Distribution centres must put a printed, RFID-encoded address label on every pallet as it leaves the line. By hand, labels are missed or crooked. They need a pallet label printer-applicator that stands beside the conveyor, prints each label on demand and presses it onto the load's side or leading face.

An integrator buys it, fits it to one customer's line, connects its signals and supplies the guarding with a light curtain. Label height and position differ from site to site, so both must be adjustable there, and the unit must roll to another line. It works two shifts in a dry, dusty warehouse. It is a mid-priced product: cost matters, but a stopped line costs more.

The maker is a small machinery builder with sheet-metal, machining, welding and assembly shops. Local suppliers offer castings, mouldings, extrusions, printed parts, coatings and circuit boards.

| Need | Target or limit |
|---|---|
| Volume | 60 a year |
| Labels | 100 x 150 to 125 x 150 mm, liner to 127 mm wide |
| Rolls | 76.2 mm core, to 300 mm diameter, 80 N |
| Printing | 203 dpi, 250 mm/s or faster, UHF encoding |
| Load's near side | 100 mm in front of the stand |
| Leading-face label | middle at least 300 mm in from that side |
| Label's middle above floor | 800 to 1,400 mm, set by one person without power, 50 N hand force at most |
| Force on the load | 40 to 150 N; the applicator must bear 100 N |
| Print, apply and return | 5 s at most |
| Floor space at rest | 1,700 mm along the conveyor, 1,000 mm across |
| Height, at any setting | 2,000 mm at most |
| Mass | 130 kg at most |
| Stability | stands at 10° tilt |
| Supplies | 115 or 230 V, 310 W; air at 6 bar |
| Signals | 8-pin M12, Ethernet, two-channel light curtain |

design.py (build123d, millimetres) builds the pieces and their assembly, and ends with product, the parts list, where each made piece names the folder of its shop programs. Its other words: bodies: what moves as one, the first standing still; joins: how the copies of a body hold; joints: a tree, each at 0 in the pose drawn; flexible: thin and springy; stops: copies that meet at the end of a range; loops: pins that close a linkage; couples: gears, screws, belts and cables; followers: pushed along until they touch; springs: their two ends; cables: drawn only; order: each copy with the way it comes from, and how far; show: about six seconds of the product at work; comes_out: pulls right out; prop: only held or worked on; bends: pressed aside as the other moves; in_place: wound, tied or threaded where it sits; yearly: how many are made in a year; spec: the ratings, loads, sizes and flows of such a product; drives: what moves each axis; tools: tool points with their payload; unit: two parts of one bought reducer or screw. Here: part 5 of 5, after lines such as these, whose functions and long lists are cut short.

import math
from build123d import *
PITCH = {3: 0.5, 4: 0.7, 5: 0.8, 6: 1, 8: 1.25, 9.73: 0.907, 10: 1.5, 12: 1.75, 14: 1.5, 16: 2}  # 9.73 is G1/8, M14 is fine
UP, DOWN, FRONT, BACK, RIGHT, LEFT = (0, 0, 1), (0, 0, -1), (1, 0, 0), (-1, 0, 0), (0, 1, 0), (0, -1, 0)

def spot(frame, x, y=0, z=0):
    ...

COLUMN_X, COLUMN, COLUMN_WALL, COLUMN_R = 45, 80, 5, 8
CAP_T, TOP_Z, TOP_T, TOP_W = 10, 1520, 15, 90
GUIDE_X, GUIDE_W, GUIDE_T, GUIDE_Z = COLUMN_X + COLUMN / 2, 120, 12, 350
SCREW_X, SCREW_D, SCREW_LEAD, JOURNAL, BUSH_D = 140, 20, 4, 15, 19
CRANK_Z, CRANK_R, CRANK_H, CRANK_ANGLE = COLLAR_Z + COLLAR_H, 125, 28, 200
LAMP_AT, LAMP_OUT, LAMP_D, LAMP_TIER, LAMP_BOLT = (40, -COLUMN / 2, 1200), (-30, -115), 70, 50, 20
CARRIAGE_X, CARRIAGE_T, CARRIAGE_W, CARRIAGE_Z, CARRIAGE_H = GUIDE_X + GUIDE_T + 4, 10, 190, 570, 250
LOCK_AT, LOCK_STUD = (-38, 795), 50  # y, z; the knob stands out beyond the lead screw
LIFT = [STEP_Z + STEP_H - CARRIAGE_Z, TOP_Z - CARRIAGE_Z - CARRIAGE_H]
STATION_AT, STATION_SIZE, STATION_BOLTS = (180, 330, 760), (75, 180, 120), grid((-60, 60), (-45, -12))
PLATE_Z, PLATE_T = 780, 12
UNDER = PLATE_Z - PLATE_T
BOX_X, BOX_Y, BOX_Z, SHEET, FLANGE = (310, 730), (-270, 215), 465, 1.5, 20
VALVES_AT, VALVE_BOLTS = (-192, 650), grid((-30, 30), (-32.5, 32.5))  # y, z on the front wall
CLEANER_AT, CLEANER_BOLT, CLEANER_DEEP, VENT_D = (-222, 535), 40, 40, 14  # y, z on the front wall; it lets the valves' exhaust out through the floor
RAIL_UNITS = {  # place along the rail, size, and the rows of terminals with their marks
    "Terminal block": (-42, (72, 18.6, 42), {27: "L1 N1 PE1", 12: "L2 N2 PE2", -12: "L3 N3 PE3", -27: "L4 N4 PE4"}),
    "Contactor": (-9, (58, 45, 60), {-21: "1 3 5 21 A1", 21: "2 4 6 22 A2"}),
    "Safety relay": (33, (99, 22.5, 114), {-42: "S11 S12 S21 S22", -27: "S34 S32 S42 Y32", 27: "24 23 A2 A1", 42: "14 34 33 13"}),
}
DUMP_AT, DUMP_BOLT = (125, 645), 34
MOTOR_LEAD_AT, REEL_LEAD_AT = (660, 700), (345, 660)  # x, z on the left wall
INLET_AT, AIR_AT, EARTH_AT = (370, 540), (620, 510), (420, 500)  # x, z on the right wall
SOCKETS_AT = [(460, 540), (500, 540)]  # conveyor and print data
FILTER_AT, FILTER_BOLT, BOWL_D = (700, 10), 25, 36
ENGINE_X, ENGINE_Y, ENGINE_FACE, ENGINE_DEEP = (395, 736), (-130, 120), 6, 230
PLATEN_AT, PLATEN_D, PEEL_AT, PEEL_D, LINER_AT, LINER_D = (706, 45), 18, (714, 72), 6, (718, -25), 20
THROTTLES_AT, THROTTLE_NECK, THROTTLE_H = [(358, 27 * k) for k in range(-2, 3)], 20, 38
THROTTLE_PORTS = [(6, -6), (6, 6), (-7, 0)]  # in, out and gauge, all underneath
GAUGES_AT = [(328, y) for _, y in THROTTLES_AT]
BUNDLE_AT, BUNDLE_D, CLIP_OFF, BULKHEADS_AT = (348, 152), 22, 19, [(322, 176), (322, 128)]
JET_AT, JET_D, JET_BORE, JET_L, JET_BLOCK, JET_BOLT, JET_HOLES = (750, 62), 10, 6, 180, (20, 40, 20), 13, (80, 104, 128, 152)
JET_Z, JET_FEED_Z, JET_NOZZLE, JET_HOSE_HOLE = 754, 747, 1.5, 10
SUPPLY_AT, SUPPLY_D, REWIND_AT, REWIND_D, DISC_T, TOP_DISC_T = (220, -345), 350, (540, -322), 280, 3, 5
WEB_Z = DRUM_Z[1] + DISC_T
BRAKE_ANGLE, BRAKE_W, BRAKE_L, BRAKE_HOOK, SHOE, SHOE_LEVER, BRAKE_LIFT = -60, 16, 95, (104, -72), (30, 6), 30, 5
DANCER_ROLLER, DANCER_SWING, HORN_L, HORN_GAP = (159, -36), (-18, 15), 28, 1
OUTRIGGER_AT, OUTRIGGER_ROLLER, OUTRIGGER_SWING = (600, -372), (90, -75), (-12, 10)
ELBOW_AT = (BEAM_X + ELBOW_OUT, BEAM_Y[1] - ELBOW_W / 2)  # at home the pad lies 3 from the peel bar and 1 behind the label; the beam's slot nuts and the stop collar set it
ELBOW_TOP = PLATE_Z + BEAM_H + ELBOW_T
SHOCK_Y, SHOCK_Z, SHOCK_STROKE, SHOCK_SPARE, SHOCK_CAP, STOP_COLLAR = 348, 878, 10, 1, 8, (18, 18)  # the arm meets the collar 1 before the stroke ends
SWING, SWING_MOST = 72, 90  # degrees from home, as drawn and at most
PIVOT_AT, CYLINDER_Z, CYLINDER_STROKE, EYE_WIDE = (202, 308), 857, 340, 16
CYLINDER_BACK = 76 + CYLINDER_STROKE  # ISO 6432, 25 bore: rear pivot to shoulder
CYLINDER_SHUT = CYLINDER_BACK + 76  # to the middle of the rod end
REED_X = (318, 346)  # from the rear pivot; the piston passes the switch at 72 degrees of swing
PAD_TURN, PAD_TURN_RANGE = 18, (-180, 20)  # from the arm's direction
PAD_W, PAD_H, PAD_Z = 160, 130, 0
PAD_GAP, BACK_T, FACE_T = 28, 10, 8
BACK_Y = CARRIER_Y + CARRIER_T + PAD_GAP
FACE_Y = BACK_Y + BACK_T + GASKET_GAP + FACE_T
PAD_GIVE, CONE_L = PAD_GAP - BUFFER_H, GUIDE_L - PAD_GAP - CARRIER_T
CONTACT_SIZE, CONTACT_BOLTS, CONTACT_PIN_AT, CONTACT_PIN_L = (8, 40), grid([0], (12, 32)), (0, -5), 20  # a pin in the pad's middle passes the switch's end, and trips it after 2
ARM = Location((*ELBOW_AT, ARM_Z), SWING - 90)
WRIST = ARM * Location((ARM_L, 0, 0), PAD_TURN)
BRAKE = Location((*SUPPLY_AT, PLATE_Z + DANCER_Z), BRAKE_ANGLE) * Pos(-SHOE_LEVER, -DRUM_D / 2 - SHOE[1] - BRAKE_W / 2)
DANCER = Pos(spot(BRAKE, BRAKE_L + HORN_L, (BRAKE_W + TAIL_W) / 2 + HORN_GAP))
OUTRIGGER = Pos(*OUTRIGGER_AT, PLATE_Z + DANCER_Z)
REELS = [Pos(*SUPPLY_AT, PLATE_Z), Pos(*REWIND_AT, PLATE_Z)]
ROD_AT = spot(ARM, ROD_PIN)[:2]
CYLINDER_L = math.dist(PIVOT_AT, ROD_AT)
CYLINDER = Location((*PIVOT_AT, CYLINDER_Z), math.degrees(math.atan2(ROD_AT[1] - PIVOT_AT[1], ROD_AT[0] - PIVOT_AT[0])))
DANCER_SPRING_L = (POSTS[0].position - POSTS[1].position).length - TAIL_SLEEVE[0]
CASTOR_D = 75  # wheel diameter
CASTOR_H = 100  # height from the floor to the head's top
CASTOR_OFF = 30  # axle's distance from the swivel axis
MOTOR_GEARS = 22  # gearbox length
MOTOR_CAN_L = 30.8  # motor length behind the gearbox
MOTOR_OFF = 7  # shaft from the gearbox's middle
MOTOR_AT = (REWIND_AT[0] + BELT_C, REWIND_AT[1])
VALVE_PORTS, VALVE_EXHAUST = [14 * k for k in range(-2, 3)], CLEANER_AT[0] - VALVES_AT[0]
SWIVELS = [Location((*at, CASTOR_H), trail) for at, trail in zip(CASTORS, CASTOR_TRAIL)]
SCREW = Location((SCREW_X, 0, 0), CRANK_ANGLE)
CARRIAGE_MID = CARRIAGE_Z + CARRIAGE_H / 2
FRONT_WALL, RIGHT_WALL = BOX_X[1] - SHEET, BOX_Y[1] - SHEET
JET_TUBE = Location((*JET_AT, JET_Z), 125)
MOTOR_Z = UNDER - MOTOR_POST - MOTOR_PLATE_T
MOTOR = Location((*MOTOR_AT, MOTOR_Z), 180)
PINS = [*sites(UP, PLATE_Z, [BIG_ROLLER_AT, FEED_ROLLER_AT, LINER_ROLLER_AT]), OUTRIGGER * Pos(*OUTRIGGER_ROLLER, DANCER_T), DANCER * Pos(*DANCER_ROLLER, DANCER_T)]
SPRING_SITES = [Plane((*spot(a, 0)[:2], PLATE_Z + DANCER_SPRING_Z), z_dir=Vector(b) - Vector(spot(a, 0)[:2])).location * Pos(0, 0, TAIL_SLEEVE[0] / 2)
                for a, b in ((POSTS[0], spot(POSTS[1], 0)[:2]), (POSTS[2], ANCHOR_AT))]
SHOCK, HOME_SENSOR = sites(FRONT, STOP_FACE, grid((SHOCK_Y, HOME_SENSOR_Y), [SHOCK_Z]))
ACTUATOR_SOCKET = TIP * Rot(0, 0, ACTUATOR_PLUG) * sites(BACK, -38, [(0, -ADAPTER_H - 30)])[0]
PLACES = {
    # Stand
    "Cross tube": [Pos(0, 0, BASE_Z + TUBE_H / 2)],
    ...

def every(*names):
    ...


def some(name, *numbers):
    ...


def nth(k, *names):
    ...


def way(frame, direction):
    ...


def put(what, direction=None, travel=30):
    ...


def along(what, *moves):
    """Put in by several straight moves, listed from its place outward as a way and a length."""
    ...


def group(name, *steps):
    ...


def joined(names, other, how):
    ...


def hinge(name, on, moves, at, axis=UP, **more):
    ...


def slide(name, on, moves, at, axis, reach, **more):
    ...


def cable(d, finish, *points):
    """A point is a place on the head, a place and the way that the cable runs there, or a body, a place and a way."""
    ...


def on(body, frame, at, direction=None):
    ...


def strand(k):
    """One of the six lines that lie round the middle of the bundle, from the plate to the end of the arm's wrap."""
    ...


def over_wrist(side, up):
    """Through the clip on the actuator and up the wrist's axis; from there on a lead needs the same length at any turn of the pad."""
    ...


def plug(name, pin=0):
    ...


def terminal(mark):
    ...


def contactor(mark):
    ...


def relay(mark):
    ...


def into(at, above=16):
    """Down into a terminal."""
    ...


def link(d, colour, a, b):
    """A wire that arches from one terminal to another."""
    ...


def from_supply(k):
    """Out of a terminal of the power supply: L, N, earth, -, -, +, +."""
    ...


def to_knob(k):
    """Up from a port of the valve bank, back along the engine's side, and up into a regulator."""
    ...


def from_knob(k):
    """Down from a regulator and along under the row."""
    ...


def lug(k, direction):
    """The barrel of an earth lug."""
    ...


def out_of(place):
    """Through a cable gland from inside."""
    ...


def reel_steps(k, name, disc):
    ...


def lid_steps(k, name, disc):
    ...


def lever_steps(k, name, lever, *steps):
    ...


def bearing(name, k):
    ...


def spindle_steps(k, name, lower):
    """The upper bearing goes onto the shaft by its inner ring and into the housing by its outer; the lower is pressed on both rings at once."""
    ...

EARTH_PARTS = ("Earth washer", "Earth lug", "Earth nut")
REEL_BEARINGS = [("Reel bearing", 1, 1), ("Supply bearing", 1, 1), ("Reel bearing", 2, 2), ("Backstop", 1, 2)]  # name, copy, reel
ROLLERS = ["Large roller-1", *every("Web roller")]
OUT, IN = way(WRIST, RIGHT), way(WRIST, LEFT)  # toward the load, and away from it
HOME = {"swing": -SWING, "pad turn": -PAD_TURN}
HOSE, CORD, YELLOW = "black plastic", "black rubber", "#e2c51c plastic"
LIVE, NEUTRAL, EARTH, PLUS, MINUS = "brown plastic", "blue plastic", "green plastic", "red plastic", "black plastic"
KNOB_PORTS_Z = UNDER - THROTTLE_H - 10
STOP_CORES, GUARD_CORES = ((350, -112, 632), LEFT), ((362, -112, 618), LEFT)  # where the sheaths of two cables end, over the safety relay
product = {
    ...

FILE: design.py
    "joins": [
        # Screws and studs on castors, gibs, reels, rollers, dancer, arm and pad are set with medium thread locker.
        # MIG fillet welds on the stand and yoke, TIG on the box
        *joined(["Leg tube-1", "Column seat-1", "Rear foot-1", *some("Castor pad", 1, 2)], "Cross tube-1", "weld"),
        *joined(["Column seat-1", "Castor pad-3", *every("Front foot")], "Leg tube-1", "weld"),
        *joined(["Column foot-1", "Column cap-1"], "Column-1", "weld"),
        *joined(every("Yoke rib", "Nut shelf"), "Carriage plate-1", "weld"),
        *joined(every("Yoke rib", "Nut shelf", "Yoke cheek"), "Yoke tube-1", "weld"),
        ["Box floor-1", "Box shell-1", "weld"],
        *joined(some("Tube plug", 1, 2), "Cross tube-1", "press"),
        ["Tube plug-3", "Leg tube-1", "press"],
        ["Screw bush-1", "Screw step-1", "press"],
        ["Screw bush-2", "Top plate-1", "press"],
        ["Cross pin-1", "Screw collar-1", "press"],
        ["Cross pin-2", "Crank-1", "press"],
        *joined(every("Cross pin"), "Lead screw-1", "press"),
        *joined(every("Box nut", "Cover nut"), "Box shell-1", "press"),
        *joined(every("Board standoff", "Hatch nut"), "Box floor-1", "press"),
        ["Mains inlet-1", "Box shell-1", "snap"],
        ["Jet hose bush-1", "Box shell-1", "press"],
        *joined(every(*RAIL_UNITS), "Rail-1", "clamp"),
        ["Jet plug-1", "Jet tube-1", "glue"],
        ["Jet elbow-1", "Jet tube-1", "press"],  # a push-in fitting, held by the teeth of its collet
        *joined(some("Beam clip", 1, 2), "Beam wrap-1", "clamp"),
        *joined(every("Arm clip"), "Arm wrap-1", "clamp"),
        *[[f"{name} outer ring-{n}", f"Reel housing-{k}", "press"] for name, n, k in REEL_BEARINGS],
        *[[f"{name} inner ring-{n}", f"Reel shaft-{k}", "press"] for name, n, k in REEL_BEARINGS],
        *[[f"Reel circlip-{k}", f"Reel shaft-{k}", "snap"] for k in (1, 2)],
        ["Wrist circlip-1", "Wrist shaft-1", "snap"],
        *joined(every("Dancer bush"), "Head plate-1", "press"),
        ["Bundle bush-1", "Head plate-1", "press"],
        ["Lamp cable bush-1", "Column-1", "press"],
        ["Brake shoe-1", "Brake lever-1", "glue"],
        *[[f"Pad cone-{k}", f"Pad guide-{k}", "glue"] for k in (1, 2, 3, 4)],  # retaining compound
        *joined(every("Elbow bearing outer ring"), "Elbow block-1", "press"),
        ["Elbow circlip-1", "Elbow block-1", "snap"],
        *joined(every("Wrist bearing outer ring"), "Swing arm-1", "press"),
        *joined(every("Wrist bearing inner ring"), "Wrist shaft-1", "press"),
    ],
    "joints": [
        hinge("crank", "stand", "screw", (SCREW_X, 0, TOP_Z), range=[-LIFT[1] * 360 / SCREW_LEAD, -LIFT[0] * 360 / SCREW_LEAD], after={"lift lock": 180}, holds_by=["Lead screw-1", "Lead nut-1"]),
        hinge("thrust cage", "stand", "cage", (SCREW_X, 0, TOP_Z + TOP_T)),
        slide("lift", "stand", "head", (GUIDE_X, 0, CARRIAGE_MID), UP, LIFT, holds_by=["Lead nut-1", "Lead screw-1"]),
        {"name": "lift lock", "type": "screw", "on": "head", "moves": "lock", "at": (CARRIAGE_X, *LOCK_AT), "axis": FRONT, "pitch": PITCH[8], "range": [0, 12 * 360], "comes_out": True},
        hinge("grip", "screw", "grip", spot(SCREW, CRANK_R, 0, CRANK_Z + CRANK_H)),
        hinge("swing", "head", "arm", (*ELBOW_AT, ELBOW_TOP), range=[-SWING, SWING_MOST - SWING], after={"pad turn": -PAD_TURN}),
        hinge("cylinder swivel", "head", "barrel", (*PIVOT_AT, CYLINDER_Z), range=[-8, 8]),
        slide("cylinder stroke", "barrel", "rod", spot(CYLINDER, CYLINDER_BACK), way(CYLINDER, FRONT), [CYLINDER_SHUT - CYLINDER_L, CYLINDER_SHUT + CYLINDER_STROKE - CYLINDER_L]),
        # The servo holds the pad square at home, and turns it by the arm's angle to the side, leading or trailing face.
        hinge("pad turn", "arm", "wrist", spot(WRIST, 0), range=[end - PAD_TURN for end in PAD_TURN_RANGE]),
        slide("pad give", "wrist", "pad", spot(WRIST, 0, BACK_Y, PAD_Z), IN, [0, PAD_GIVE]),
        slide("shock", "head", "plunger", spot(SHOCK, 0), FRONT, [-SHOCK_STROKE, 0]),
        hinge("label feed", "head", "platen", (*PLATEN_AT, PLATE_Z)),
        hinge("supply", "head", "supply", (*SUPPLY_AT, PLATE_Z)),
        hinge("rewind", "head", "rewind", (*REWIND_AT, PLATE_Z)),
        hinge("rewind motor", "head", "pinion", (*MOTOR_AT, MOTOR_Z)),
        hinge("dancer", "head", "dancer", spot(DANCER, 0), range=DANCER_SWING, holds_by="load"),
        hinge("brake", "head", "brake", spot(BRAKE, 0), range=[-BRAKE_LIFT, 0]),
        hinge("outrigger", "head", "outrigger", spot(OUTRIGGER, 0), range=OUTRIGGER_SWING, holds_by="load"),
        *[hinge(f"roller {k + 1}", body, f"roller {k + 1}", spot(pin, 0)) for k, (body, pin) in enumerate(zip(("head", "head", "head", "outrigger", "dancer"), PINS))],
        *[hinge(f"castor {k + 1}", "stand", f"castor {k + 1}", spot(p, 0)) for k, p in enumerate(SWIVELS)],
        *[hinge(f"wheel {k + 1}", f"castor {k + 1}", f"wheel {k + 1}", spot(p, CASTOR_OFF, 0, CASTOR_D / 2 - CASTOR_H), way(p, RIGHT)) for k, p in enumerate(SWIVELS)],
    ],
    "loops": [{"between": ["rod", "arm"], "at": (*ROD_AT, CYLINDER_Z), "axis": UP}],
    "couples": [
        {"follows": "lift", "drive": "crank", "ratio": -SCREW_LEAD / 360, "between": ["Lead nut-1", "Lead screw-1"], "unit": True},
        {"follows": "rewind motor", "drive": "rewind", "between": ["Motor pulley-1", "Rewind pulley-1"], "belt": "Rewind belt-1"},
    ],
    "followers": [{"joint": "shock", "between": ["Shock plunger-1", "Swing arm-1"], "toward": 1}, {"joint": "brake", "between": ["Brake lever-1", "Dancer-1"], "toward": 1}],
    "bends": [["Label web-1", name] for name in (*some("Web roller", 3, 4), *some("Roller pin", 4, 5))],  # the web's loops move with dancer and outrigger; it is drawn at rest
    "stops": [
        {"joint": "lift", "at": LIFT[0], "between": ["Carriage plate-1", "Screw step-1"]},
        {"joint": "lift", "at": LIFT[1], "between": ["Carriage plate-1", "Top plate-1"]},
        {"joint": "swing", "at": -SWING, "between": ["Swing arm-1", "Stop collar-1"]},
        {"joint": "pad give", "at": 0, "between": ["Pad cone-1", "Pad carrier-1"]},
        {"joint": "pad give", "at": PAD_GIVE, "between": ["Pad back-1", "Pad buffer-1"]},
        {"joint": "brake", "at": 0, "between": ["Brake shoe-1", "Reel hub-1"]},
        *[{"joint": "dancer", "at": end, "between": ["Dancer-1", f"Dancer stop-{k + 1}"]} for k, end in enumerate(DANCER_SWING)],
        *[{"joint": "outrigger", "at": end, "between": ["Outrigger-1", "Dancer stop-3"]} for end in OUTRIGGER_SWING],
    ],
    "springs": [
        *[{"copy": f"Dancer spring-{k + 1}", "from": [a, spot(p, 0)], "to": [b, spot(p, 0, 0, DANCER_SPRING_L)]} for k, (a, b, p) in enumerate(zip(("dancer", "outrigger"), ("brake", "head"), SPRING_SITES))],
        *[{"copy": f"Pad spring-{k + 1}", "from": ["pad", spot(p, 0)], "to": ["wrist", spot(p, 0, 0, PAD_GAP)]} for k, p in enumerate(PLACES["Pad spring"])],
    ],
    "drives": [
        {"joint": "swing", "by": ["Cylinder barrel-1", "Cylinder rod-1"], "rated": 29, "peak": 42, "speed": 90},  # 295 N on the shortest lever, 143 mm; rated at 70 %
        {"joint": "pad turn", "by": ["Actuator case-1", "Actuator shaft-1"], "rated": 1.5, "peak": 4, "speed": 180},
        {"joint": "label feed", "by": ["Engine frame-1", "Engine platen-1"], "rated": 0.5, "peak": 0.7, "speed": 1940},
        {"joint": "rewind", "by": ["Rewind motor-1", "Motor shaft-1"], "rated": 0.43, "peak": 0.85, "speed": 480},  # 343 mm/s on a bare core of 82; the backstop holds it while the motor rests
    ],
    "tools": [{"on": "Pad face-1", "at": spot(WRIST, 0, FACE_Y, PAD_Z), "payload_kg": 0.005}],
    # Mains, 115 to 230 V 5 A: inlet with switch and fuse (T 5 A), then the four-wire terminals, which feed the power supply and, through two poles of the contactor, the print engine (200 W).
    # Earth goes to its own stud first, and on to the terminals, where the supply's 0 V is bonded to it; a second stud bonds cover, hatch and head plate.
    # 24 V 4.5 A, from the power supply: safety relay (A1, A2), and the board's "supply" plug (fuse 1 A) for logic, sensors and lamp. The relay carries no mains.
    # Safe 24 V: contact 13-14 feeds the board (fuse 4 A) for six valve coils (0.02 A each), dump valve (0.1 A), rewind motor (0.7 A) and wrist servo (2 A peak, held to 1 A while the engine prints); 23-24 feeds the contactor's coil.
    # 5 V 1 A, from the board's converter: the processor module, and a 3.3 V regulator for the port expander, the RS-485 driver and the inputs' pull-ups.
    # The stop button's two contacts reach S11-S12 and S21-S22, and the line's light curtain S32 and S42 by the conveyor socket; reset runs from A1 through the mirror contact 21-22 to S34.
    # Reset moves nothing: the dump valve and both swing coils are outputs of the board, and stay off until start. Then the servo squares the pad, and the arm creeps home.
    # Rewind motor: DRV8871, limited to 0.7 A, "motor" plug. Wrist servo: safe 24 V and RS-485, "wrist" plug, with an SM712 TVS array at its bus pins.
    # The driver brakes the rewind as soon as the outrigger's finger leaves its switch; pulses on the same input slow the reel as the liner roll grows.
    # Transistor outputs: swing out, swing home, fast, vacuum, blow-off, assist ("valves"); dump ("air"); three lamps ("lamp"); print start ("engine"); conveyor release ("conveyor").
    # Opto inputs: home and reed switch ("beam"); pad contact, vacuum ("arm"); supply reel and outrigger switch ("reels"); feed, start ("station"); trigger ("conveyor"); pressure ("air");
    # the safe rail; end of print, data ready, media out, ribbon low, ribbon out, error, RFID void, online ("engine"). Low stock lights amber; a fault or a void tag lights red and holds the arm.
    # The engine drives its own platen stepper, printhead and RFID encoder; print data reach it from the second socket.
    # Air, 6 bar: inlet, filter, dump valve, valve bank. Its five ports go on through the knobs: swing out, swing home (4 bar, 53 N at the pad), air assist, vacuum, blow-off.
    # The port elbows throttle the supply as well as the exhaust, so the arm starts gently, also from a vented cylinder; they are set for 1.3 s out and 1.7 s home.
    "cables": [
        *[cable(2.6, colour, ((INLET_AT[0] + x, BOX_Y[1] - 32, INLET_AT[1] - 17.5), LEFT), ((447 + 3 * k, 100, 490), LEFT), ((447 + 3 * k, -185, 490), LEFT), *into(terminal(mark), 22))
          for k, (colour, x, mark) in enumerate(((NEUTRAL, -4, "N1"), (LIVE, 4, "L1")))],
        cable(2.6, EARTH, ((INLET_AT[0], BOX_Y[1] - 32, INLET_AT[1] + 11.5), LEFT), ((420, 160, 530), FRONT), ((460, 190, 503), RIGHT), lug(0, BACK)),
        cable(2.6, EARTH, lug(0, FRONT), ((455, 185, 495), LEFT), ((444, 100, 490), LEFT), ((444, -180, 490), LEFT), *into(terminal("PE1"), 22)),
        cable(2.6, EARTH, lug(1, FRONT), ((390, 175, 505), LEFT), ((365, 140, 545), BACK), ((330, 195, 520), DOWN), lug(2, BACK)),
        cable(2.6, EARTH, lug(1, FRONT), ((420, 190, 482), FRONT), ((520, 190, 500), FRONT), ((545, 172, 482), (0, -1, -1)), lug(3, BACK)),
        cable(2.6, EARTH, lug(1, FRONT), ((395, 195, 570), UP), (435, 185, 735), lug(4, BACK)),
        *[cable(2.6, colour, *from_supply(k), *into(terminal(mark), 30)) for k, (colour, mark) in enumerate(((LIVE, "L2"), (NEUTRAL, "N2"), (EARTH, "PE2"), (EARTH, "PE4")))],
        link(2.6, LIVE, terminal("L3"), contactor("1")),
        link(2.6, NEUTRAL, terminal("N3"), contactor("3")),
        *[cable(2.6, colour, ((470 + 8 * k, -100, PLATE_Z - ENGINE_DEEP), DOWN), ((470 + 8 * k, -150, 522), LEFT), ((440, end[1] + 4, 556), BACK), *into(end, 541 - end[2]))
          for k, (colour, end) in enumerate(((NEUTRAL, contactor("4")), (LIVE, contactor("2")), (EARTH, terminal("PE3"))))],
        *[cable(2.2, colour, *from_supply(k), ((440, -205, 580 + 8 * k), RIGHT), *into(relay(mark))) for k, colour, mark in ((4, MINUS, "A2"), (5, PLUS, "A1"), (6, PLUS, "13"))],
        *[cable(2.2, colour, *from_supply(k), ((380 + 2 * k, -200, 612), RIGHT), ((380 + 2 * k, -135, 605), RIGHT), *into(plug("supply", pin)[1], 60)) for k, colour, pin in ((3, MINUS, -2.5), (5, PLUS, -7.6))],
        link(2.2, PLUS, relay("13"), relay("23")),
        link(2.2, PLUS, relay("14"), plug("supply", 2.5)[1]),
        link(2.2, PLUS, relay("24"), contactor("A1")),
        link(2.2, MINUS, relay("A2"), contactor("A2")),
        link(1.6, PLUS, contactor("22"), relay("S34")),
        *[cable(1.6, PLUS, STOP_CORES, *into(end, relay("A1")[2] + 16 - end[2])) for end in (*map(relay, ("S11", "S12", "S21", "S22", "A1")), contactor("21"))],
        *[cable(1.6, PLUS, GUARD_CORES, *into(relay(mark))) for mark in ("S32", "S42")],
        cable(4, CORD, ((SOCKETS_AT[0][0], BOX_Y[1] - 14, SOCKETS_AT[0][1] + 3), LEFT), (420, 135, 575), ((375, 70, 612), LEFT), GUARD_CORES),
        *[cable(4, CORD, plug("air", side), ((441 + side, -50, 515), RIGHT), ((441 + side, 110, 520), RIGHT), (520, 165, 590), ((FRONT_WALL - deep, DUMP_AT[0], DUMP_AT[1] + up), FRONT)) for side, deep, up in ((-2, 34, 57), (2, 40, 20))],
        cable(6, CORD, plug("valves"), ((452, -70, 522), LEFT), ((465, -130, 540), (1, -1, 1)), (600, -150, 620), ((FRONT_WALL - 50, VALVES_AT[0] + 20, VALVES_AT[1]), FRONT)),
        cable(6, CORD, plug("engine"), ((380, 40, 520), (2, -1, 0)), ((435, 10, PLATE_Z - ENGINE_DEEP), UP)),
        cable(5, CORD, plug("conveyor"), ((452, 80, 528), RIGHT), ((SOCKETS_AT[0][0], BOX_Y[1] - 14, SOCKETS_AT[0][1] - 2), RIGHT)),
        cable(5.5, CORD, ((SOCKETS_AT[1][0], BOX_Y[1] - 14, SOCKETS_AT[1][1]), LEFT), ((500, 100, 520), LEFT), ((500, 60, PLATE_Z - ENGINE_DEEP), UP)),
        *[cable(1.8, colour, plug("motor", side * 1.75), ((445, -128 + side, 545), (1, -0.3, 1)), (600, -200 + side, 670), *out_of(PLACES["Cable gland"][2] * Pos(side * 1.2, -2, 0)),
                ((MOTOR_LEAD_AT[0] + 4 + side, -322, 672), (-1, -1, -2)), on("head", MOTOR, (11 * side, -MOTOR_OFF, -MOTOR_GEARS - MOTOR_CAN_L - 6), UP)) for side, colour in ((-1, PLUS), (1, MINUS))],
        cable(3.2, CORD, plug("reels", 2), ((340, -60, 600), UP), ((420, -130, 660), FRONT), (600, -200, 685), *out_of(PLACES["Cable gland"][2] * Pos(0, 1.5, 0)), ((668, -350, 712), LEFT), on("head", PLACES["Reel switch"][1], (0, 0, 22), DOWN)),
        cable(4, CORD, plug("reels", -2), ((326, -70, 600), UP), ((326, -180, 655), LEFT), *out_of(PLACES["Cable gland"][3]), ((300, -335, 675), BACK), on("head", PLACES["Reel switch"][0], (0, 0, 22), DOWN)),
        cable(6, CORD, plug("lamp"), ((400, 110, 545), (-1, 2, 2)), *out_of(PLACES["Cable gland"][0]), ((290, 290, 560), (-2, 0, -1)), ((130, 200, 440), (-2, -2, 0)), ("stand", (35, 110, 640), UP),
              *[on("stand", PLACES["Column gland"][0], (0, 0, z), DOWN) for z in (27, -10)], ("stand", (COLUMN_X, 0, 880), UP), ("stand", (COLUMN_X, 0, 1130), UP), ("stand", LAMP_AT, LEFT),
              on("stand", Pos(*LAMP_AT), (-1, -36, 0), (-0.2, -1, 0)), on("stand", Pos(*LAMP_AT), (*LAMP_OUT, 0), (-0.37, -1, 0))),
        *[cable(4.6, CORD, *start, *out_of(PLACES["Cable gland"][1] * Pos(x, 0, 0)), ((260, 330, 610), BACK), ((STATION_AT[0] - STATION_SIZE[0] / 2 + x, STATION_AT[1], STATION_AT[2] - STATION_SIZE[2] / 2 - 18), UP))
          for x, start in ((-2.4, [plug("station"), (360, 80, 600)]), (2.4, [(STOP_CORES[0], RIGHT), ((390, 100, 632), RIGHT)]))],
        cable(3.2, YELLOW, plug("beam", 2), (335, 100, 650), *[((BUNDLE_AT[0] + 1.5, BUNDLE_AT[1], z), UP) for z in (UNDER - 10, PLATE_Z + 50)], (440, 225, 880), on("head", HOME_SENSOR, (0, 0, -35), UP)),
        cable(3.2, CORD, plug("beam", -2), (330, 100, 650), *[((BUNDLE_AT[0] - 1.5, BUNDLE_AT[1], z), UP) for z in (UNDER - 10, PLATE_Z + 50)], (290, 240, 872),
              on("barrel", CYLINDER, (110, -17, 0), FRONT), on("barrel", CYLINDER, (REED_X[0], -17, 0), FRONT)),
        cable(4, YELLOW, plug("arm", -4), (330, 110, 640), *strand(3), on("arm", ARM, (455, -52, 65), (1, -2, 2)), on("arm", ARM, (490, -62, 118), (2, 0.5, 1)), on("arm", ARM, (570, -32, 116), (3, 1.5, -0.7)),
              *over_wrist(-2.2, 2.8), on("pad", WRIST, (-50, 22, 142), (-1, 0.4, 0)), on("pad", WRIST, (-106, 39, 108), DOWN), on("pad", PLACES["Photocell"][0], (-17, -6, 18), FRONT)),
        cable(3.2, CORD, plug("arm"), (335, 110, 640), *strand(1), on("arm", ARM, (500, -36, 66), (3, -0.5, 1)), on("arm", ARM, (580, -30, 88), (3, 1, 1)),
              *over_wrist(2.2, 2.8), on("wrist", WRIST, (0, 22, 134), RIGHT), on("wrist", WRIST, (0, 40, 105), DOWN), on("wrist", PLACES["Contact sensor"][0], (0, CONTACT_SIZE[1], -CONTACT_SIZE[0] / 2), LEFT)),
        cable(4, CORD, plug("arm", 4), (340, 110, 640), *strand(5), on("arm", ARM, (508, -52, 52), FRONT), on("arm", PLACES["Venturi"][0], (16, -26, 10), RIGHT)),
        cable(5, CORD, plug("wrist"), ((380, -70, 560), (0, 1, 1)), (345, 110, 640), *strand(4), on("arm", ARM, (540, -42, 68), FRONT), on("arm", ACTUATOR_SOCKET, (0, 0, 0), DOWN)),
        cable(8, HOSE, ((AIR_AT[0], BOX_Y[1] - 14, AIR_AT[1]), LEFT), ((FILTER_AT[0] - 20, FILTER_AT[1], BOX_Z + 35), FRONT)),
        cable(8, HOSE, ((FILTER_AT[0], FILTER_AT[1] + 31, BOX_Z + 35), RIGHT), ((FRONT_WALL - 20, DUMP_AT[0], DUMP_AT[1] - 42), UP)),

        cable(8, HOSE, ((FRONT_WALL - 11, DUMP_AT[0] - 17, DUMP_AT[1] - 10), LEFT), ((FRONT_WALL - 11, -150, 562), LEFT), on("head", PLACES["Valve bank"][0], (0, 57, 11), LEFT)),
        cable(8, HOSE, ((FRONT_WALL - 20, DUMP_AT[0] - 17, DUMP_AT[1] - 30), LEFT), on("head", PLACES["Exhaust cleaner"][0], (30, -10, CLEANER_DEEP / 2), BACK)),
        cable(8, HOSE, on("head", PLACES["Valve bank"][0], (VALVE_EXHAUST, 57, 11), RIGHT), on("head", PLACES["Exhaust cleaner"][0], (0, -CLEANER_BOLT - 6, 11), RIGHT)),
        *[cable(6, HOSE, *to_knob(k)) for k in range(5)],
        *[cable(4, HOSE, ((x + THROTTLE_PORTS[2][0], y, KNOB_PORTS_Z), DOWN), ((*gauge, KNOB_PORTS_Z), UP), ((*gauge, UNDER - 16.5), UP)) for (x, y), gauge in zip(THROTTLES_AT, GAUGES_AT)],
        *[cable(6, HOSE, *from_knob(k), ((x, y, 720), UP), ((x, y, PLATE_Z + 26), UP), over, on("barrel", PLACES["Port elbow"][k], (18, 0, 9.5), BACK))
          for k, ((x, y), over) in enumerate(zip(BULKHEADS_AT, ((280, 245, 890), (476, 400, 905))))],
        cable(6, HOSE, *from_knob(2), ((460, 150, 735), FRONT), ((665, 150, 745), FRONT), ((708, 95, JET_FEED_Z), LEFT), ((BOX_X[1] - 2, JET_AT[1], JET_FEED_Z), FRONT), ((JET_AT[0] - 14, JET_AT[1], JET_FEED_Z), FRONT)),
        cable(6, HOSE, *from_knob(3), *strand(0), on("arm", ARM, (472, -48, 42), FRONT), on("arm", PLACES["Venturi"][0], (-16, -26, 10), RIGHT)),
        cable(6, HOSE, *from_knob(4), *strand(2), on("arm", ARM, (487, -50, 34), FRONT), on("arm", PLACES["Venturi"][0], (0, -26, 10), RIGHT)),
        cable(6, HOSE, on("arm", PLACES["Venturi"][0], (59, 0, 10), FRONT), on("arm", ARM, (597, 2, 78), UP), *over_wrist(0, -2.9),
              on("pad", WRIST, (30, 27, 140), (1, 0.9, 0)), on("pad", PLACES["Vacuum elbow"][0], (55, 0, 9.5), BACK), on("pad", PLACES["Vacuum elbow"][0], (18, 0, 9.5), BACK)),
    ],
    "order": [
        group("base", put("Cross tube"), put("Leg tube", FRONT), put("Column seat", UP), put("Castor pad", DOWN),
              put("Front foot-1", RIGHT), put("Front foot-2", LEFT), put("Rear foot", BACK),
              *[put(nth(k, "Castor head", "Castor fork", "Castor wheel"), DOWN) for k in (1, 2, 3)],
              *[put(f"Tube plug-{k + 1}", direction) for k, direction in enumerate((LEFT, RIGHT, FRONT))]),
        put("@base"),
        group("column", put("Column foot"), put("Column", UP), put("Column cap", UP)),
        put("@column", UP), put("Foot screw", UP), put("Guide bar", FRONT), put("Guide screw", FRONT),
        group("yoke", put("Carriage plate"), put("Yoke rib", FRONT), put("Nut shelf", FRONT, 70), put("Yoke tube", FRONT), put("Yoke cheek-1", LEFT), put("Yoke cheek-2", RIGHT)),
        group("carriage", put("@yoke"), put(every("Lead screw", "Lead nut"), DOWN, 1020), put("Nut screw", DOWN)),
        put("@carriage", FRONT, 60), put("Gib-1", LEFT, 60), put("Gib-2", RIGHT, 60), put("Gib keeper-1", LEFT, 60), put("Gib keeper-2", RIGHT, 60), put("Gib screw", FRONT, 45), put("Lock knob", FRONT),
        group("step", put("Screw step"), put("Screw bush-1", UP)),
        put("@step", DOWN, 45), put("Step screw", FRONT, 75),
        group("top", put("Top plate"), put("Screw bush-2", DOWN)),
        put("@top", UP, 70), put("Top screw", UP), put(every("Thrust seat", "Thrust balls", "Thrust washer"), UP, 60),
        put("Screw collar", UP, 50), put("Cross pin-1", way(SCREW, BACK), 35), put(every("Crank", "Crank grip"), UP), put("Cross pin-2", way(SCREW, BACK), 35),
        group("terminals", put("Rail"), put("Contactor", LEFT, 90), put("Terminal block", LEFT, 40), put("Safety relay", RIGHT, 50)),
        group("shell", put("Box shell"), put("Box floor", DOWN), *[along(some("Box nut", k, k + 2, k + 4), (DOWN, 10), (inward, 40), (UP, 30)) for k, inward in ((1, RIGHT), (2, LEFT))],
              *[along(some("Cover nut", k, k + 1, k + 2), (FRONT, 10), (inward, 40), (BACK, 30)) for k, inward in ((1, RIGHT), (4, LEFT))], put("Board standoff", DOWN, 15), put("Hatch nut", UP, 310)),
        group("box", put("@shell"), put(some("Cable gland", 3, 4), LEFT), along(some("Panel nut", 6, 7), (RIGHT, 30), (UP, 130)),
              along("@terminals", (UP, 15), (RIGHT, 10), (UP, 300)), put("Rail screw", DOWN), put("Rail nut", UP, 310), put("Exhaust cleaner", UP, 320), put("Valve bank", BACK, 440), put("Dump valve", BACK, 440), put("Valve screw", FRONT),
              along(every("Power supply", "Terminal cover"), (RIGHT, 40), (UP, 240)), put("Supply washer", LEFT), put("Supply screw", LEFT), put("Air filter", UP, 430), put("Filter screw", DOWN),
              put(every("Mains inlet", "Mains rocker"), RIGHT, 45), put(some("Earth stud", 1, 2), RIGHT), *[along(some(name, 1, 2), (LEFT, 40), (UP, 290)) for name in EARTH_PARTS], put("Jet hose bush", FRONT, 10),
              put(every("Signal socket", "Data socket", "Air inlet"), RIGHT), put(some("Cable gland", 1, 2), RIGHT),
              along(some("Panel nut", 1, 2, 3, 4, 5), (LEFT, 30), (UP, 290)), put("Controller board", UP, 310), put("Board screw", UP, 310)),
        group("elbow", put("Elbow block"), put(bearing("Elbow bearing", 1), DOWN, 85), put("Elbow spacer", DOWN, 75), put(bearing("Elbow bearing", 2), DOWN, 25), put("Elbow circlip", DOWN, 15),
              put("Elbow shaft", UP, 105), put("Elbow nut", DOWN)),
        group("beam", put("Beam"), put(every("Slot nut", "Clip nut"), RIGHT, 720), put("End plate", RIGHT), put("End screw", RIGHT), put("@elbow", UP, 130), put("Elbow screw", UP),
              put("Stop plate", FRONT), put("Stop screw", FRONT), put(every("Shock absorber", "Shock plunger"), FRONT, 70), put("Stop collar", FRONT, 35), put("Home sensor", FRONT, 45),
              put(some("Beam clip", 1, 2), BACK), put(some("Beam clip screw", 1, 2), BACK), put("Beam clip-3", RIGHT), put("Beam clip screw-3", RIGHT), put("Beam wrap", LEFT, 370)),
        *spindle_steps(1, "supply", "Supply bearing"), *spindle_steps(2, "rewind", "Backstop"),
        group("motor", put("Motor plate"), put(every("Rewind motor", "Motor shaft"), DOWN), put("Motor screw", UP), put("Motor pulley", UP), put("Pinion set screw", LEFT, 15)),
        group("cover", put("Box cover"), put("Earth stud-3", BACK), *[put(f"{name}-3", FRONT) for name in EARTH_PARTS]),
        group("hatch", put("Box hatch"), put("Earth stud-4", DOWN), *[put(f"{name}-4", UP) for name in EARTH_PARTS]),
        lever_steps(1, "dancer", "Dancer", put("Roller pin-5", UP), put("Arm pin screw-2", DOWN)),
        lever_steps(2, "brake", "Brake lever", put("Brake shoe", way(BRAKE, RIGHT), 10)),
        lever_steps(3, "outrigger", "Outrigger", put("Roller pin-4", UP), put("Arm pin screw-1", DOWN)),
        group("head", put("Head plate"), put("@beam", UP), put("Beam washer", DOWN), put("Beam screw", DOWN), put(some("Roller pin", 1, 2, 3), UP), put("Pin screw", DOWN), put("Dancer stop", UP),
              put("@supply spindle", DOWN, 110), put("@rewind spindle", DOWN, 110), put("Housing screw", DOWN), put("Rewind pulley", DOWN), put("Pulley set screw", FRONT, 15),
              put("Motor post", DOWN, 15), put("@motor", DOWN), put("Motor plate screw", DOWN), {"put": every("Rewind belt"), "in_place": "wound"},  # an endless belt, looped on before the motor is slid tight
              put("Air knob", DOWN, 45), put("Knob nut", UP), put("Air gauge", UP), put("Gauge fitting", DOWN), put("Bulkhead", UP), put("Bundle bush", UP), put("Earth washer-5", DOWN), put("Earth lug-5", DOWN), put("Earth screw", DOWN),
              put("Reel switch", DOWN), put("Dancer bush", UP), put("@dancer", UP), put("@brake", UP), put("@outrigger", UP), put("Dancer pivot", DOWN, 45), put("Dancer nut", UP),
              put("Anchor nut", UP), put("Anchor screw", UP, 35), put("Dancer spring", LEFT, 15),
              put("@box", DOWN, 70), put("Box screw", UP), put("@cover", BACK), put("Cover screw", BACK), put("@hatch", DOWN), put("Hatch screw", DOWN), put("Drive guard", LEFT, 130), put("Guard screw", LEFT)),
        put("@head", FRONT, 320), put("Head washer", UP), put("Head screw", UP),
        put([f"Engine {part}-1" for part in ("frame", "lid", "window", "ribbon", "panel", "display", "pinch bar", "platen")], UP, 260), put("Engine screw", UP),
        group("jet", put("Jet tube"), put("Jet plug", UP, 10), put("Jet block", DOWN, 45), put("Jet set screw", FRONT, 10), put("Jet elbow", DOWN, 15)),
        put("@jet", FRONT), put("Jet block screw", FRONT),
        reel_steps(1, "supply", "Supply disc"), put("@supply hub", UP, 100), put("Hub set screw-1", FRONT, 35),
        reel_steps(2, "rewind", "Rewind disc"), put("@rewind hub", UP, 240), put("Hub set screw-2", FRONT, 35),
        put("Roller washer", UP, 230), put(ROLLERS, UP, 230), put(every("Large roller cap", "Roller cap"), UP), put("Roller screw", UP),
        lid_steps(1, "supply", "Supply top disc"), lid_steps(2, "rewind", "Rewind top disc"),
        put("Label roll", UP, 240), {"put": every("Label web"), "in_place": "threaded"}, put("@supply lid", UP, 115), put("@rewind lid", UP, 115),
        group("bracket", put("Cylinder bracket"), put("Cylinder post", UP), put("Post screw", DOWN)),
        put("@bracket", UP), put("Bracket screw", UP),
        group("cylinder", put(every("Cylinder barrel", "Cylinder rod")), put("Port elbow", UP), put("Rod nut", way(CYLINDER, FRONT)), put(every("Rod end", "Rod end ball"), way(CYLINDER, FRONT))),
        put("@cylinder", UP), put("Cylinder pivot", UP),
        group("photocell", put("Photocell plate"), put("Photocell", UP), put("Photocell screw", DOWN)),
        group("pad", put("Pad back"), put("Pad gasket", OUT), put("Gasket shim", OUT), put("Pad face", OUT), put("Face screw", OUT), put("Vacuum elbow", IN), put("Contact pin", IN), put("@photocell", UP), put("Photocell plate screw", UP)),
        group("pad mount", put("Pad lever"), put("Pad carrier", OUT), put("Carrier washer", OUT), put("Carrier screw", OUT), put("Contact sensor", OUT), put("Contact screw", IN), put("Pad buffer", OUT),
              put("Pad spring", OUT), put("@pad", OUT, 60), put("Pad cone", IN), put("Pad guide", IN, 55)),
        # A tube anvil backs the lower wrist bearing's inner ring while the shaft goes in; the upper bearing is then pressed on both rings at once, with shaft and arm backed from below.
        group("arm", put("Swing arm"), put(bearing("Wrist bearing", 1), UP, 35), put("Wrist shaft", DOWN, 50), put("Wrist ring", UP, 35), put(bearing("Wrist bearing", 2), UP), put("Wrist circlip", UP, 20),
              put("Wrist adapter", UP), put(every("Actuator case", "Actuator shaft"), UP), put("Lead clip", UP), put("Actuator screw", UP, 75), put("Venturi", UP), put("Venturi screw", UP, 35), put("Arm clip", UP), put("Arm clip screw", UP), put("Arm wrap", way(ARM, BACK), 370),
              along("@pad mount", (DOWN, 7), (OUT, 90)), put("Lever screw", DOWN)),
        put("@arm", UP, 100), put("Arm screw", UP, 50), put("Rod spacer", LEFT), put("Rod screw", DOWN, 45),
        group("station", put("Station hanger"), put(every("Station case", "Stop button"), BACK), put("Station screw", FRONT)),
        put("@station", RIGHT), put("Hanger screw", RIGHT),
        put("Column gland", RIGHT), put("Lamp cable bush", LEFT), put("Lamp bracket", LEFT), put("Lamp screw", LEFT, 170), put(every("Lamp base", "Green lens", "Amber lens", "Red lens", "Lamp cap"), UP),
    ],
    "show": [
        {"move": HOME, "seconds": 1.0},
        {"move": {"label feed": -950, "supply": -190, "rewind": 190, "dancer": 8, "outrigger": -6, "lift lock": 180}, "seconds": 0.7, "steady": True},
        {"move": {"swing": 8, "pad turn": -8, "dancer": 0, "outrigger": 0}, "seconds": 1.0},
        {"move": {"pad give": 10}, "seconds": 0.2},
        {"move": {**HOME, "pad give": 0}, "seconds": 0.9},
        {"move": {"label feed": -1900, "supply": -380, "rewind": 380, "crank": -150 * 360 / SCREW_LEAD}, "seconds": 1.0, "steady": True},
        {"move": {"swing": 17 - SWING, "pad turn": -17 - PAD_TURN, "pad give": 10, "lift lock": 0}, "seconds": 0.6},
        {"move": {"swing": SWING_MOST - SWING, "pad turn": PAD_TURN_RANGE[0] - PAD_TURN, "pad give": 0}, "seconds": 1.0},
    ],
    "spec": {
        "grams": 124000,
        "volts": 230,
        "watts": 310,
        "loads": [
            {"on": "Pad face-1", "newtons": 100, "way": IN, "at": spot(WRIST, 0, FACE_Y, PAD_Z)},  # at full air pressure
            {"on": "Supply disc-1", "newtons": 80, "way": DOWN, "at": spot(REELS[0], 0, -100, WEB_Z)},  # a full roll of 300
        ],
        "flows": [
            {"of": "air", "bar": 0.7, "in": spot(PLACES["Pad face"][0], 0, 0, 1), "out": spot(PLACES["Vacuum elbow"][0], 16, 0, 9.5), "bore": 1.2},  # suction, so the pressure is below the room's
            {"of": "air", "bar": 2, "in": (JET_AT[0] - 14, JET_AT[1], JET_FEED_Z), "out": spot(JET_TUBE, JET_D / 2 - 0.5, 0, JET_HOLES[0]), "bore": 1.2},
        ],
    },
}
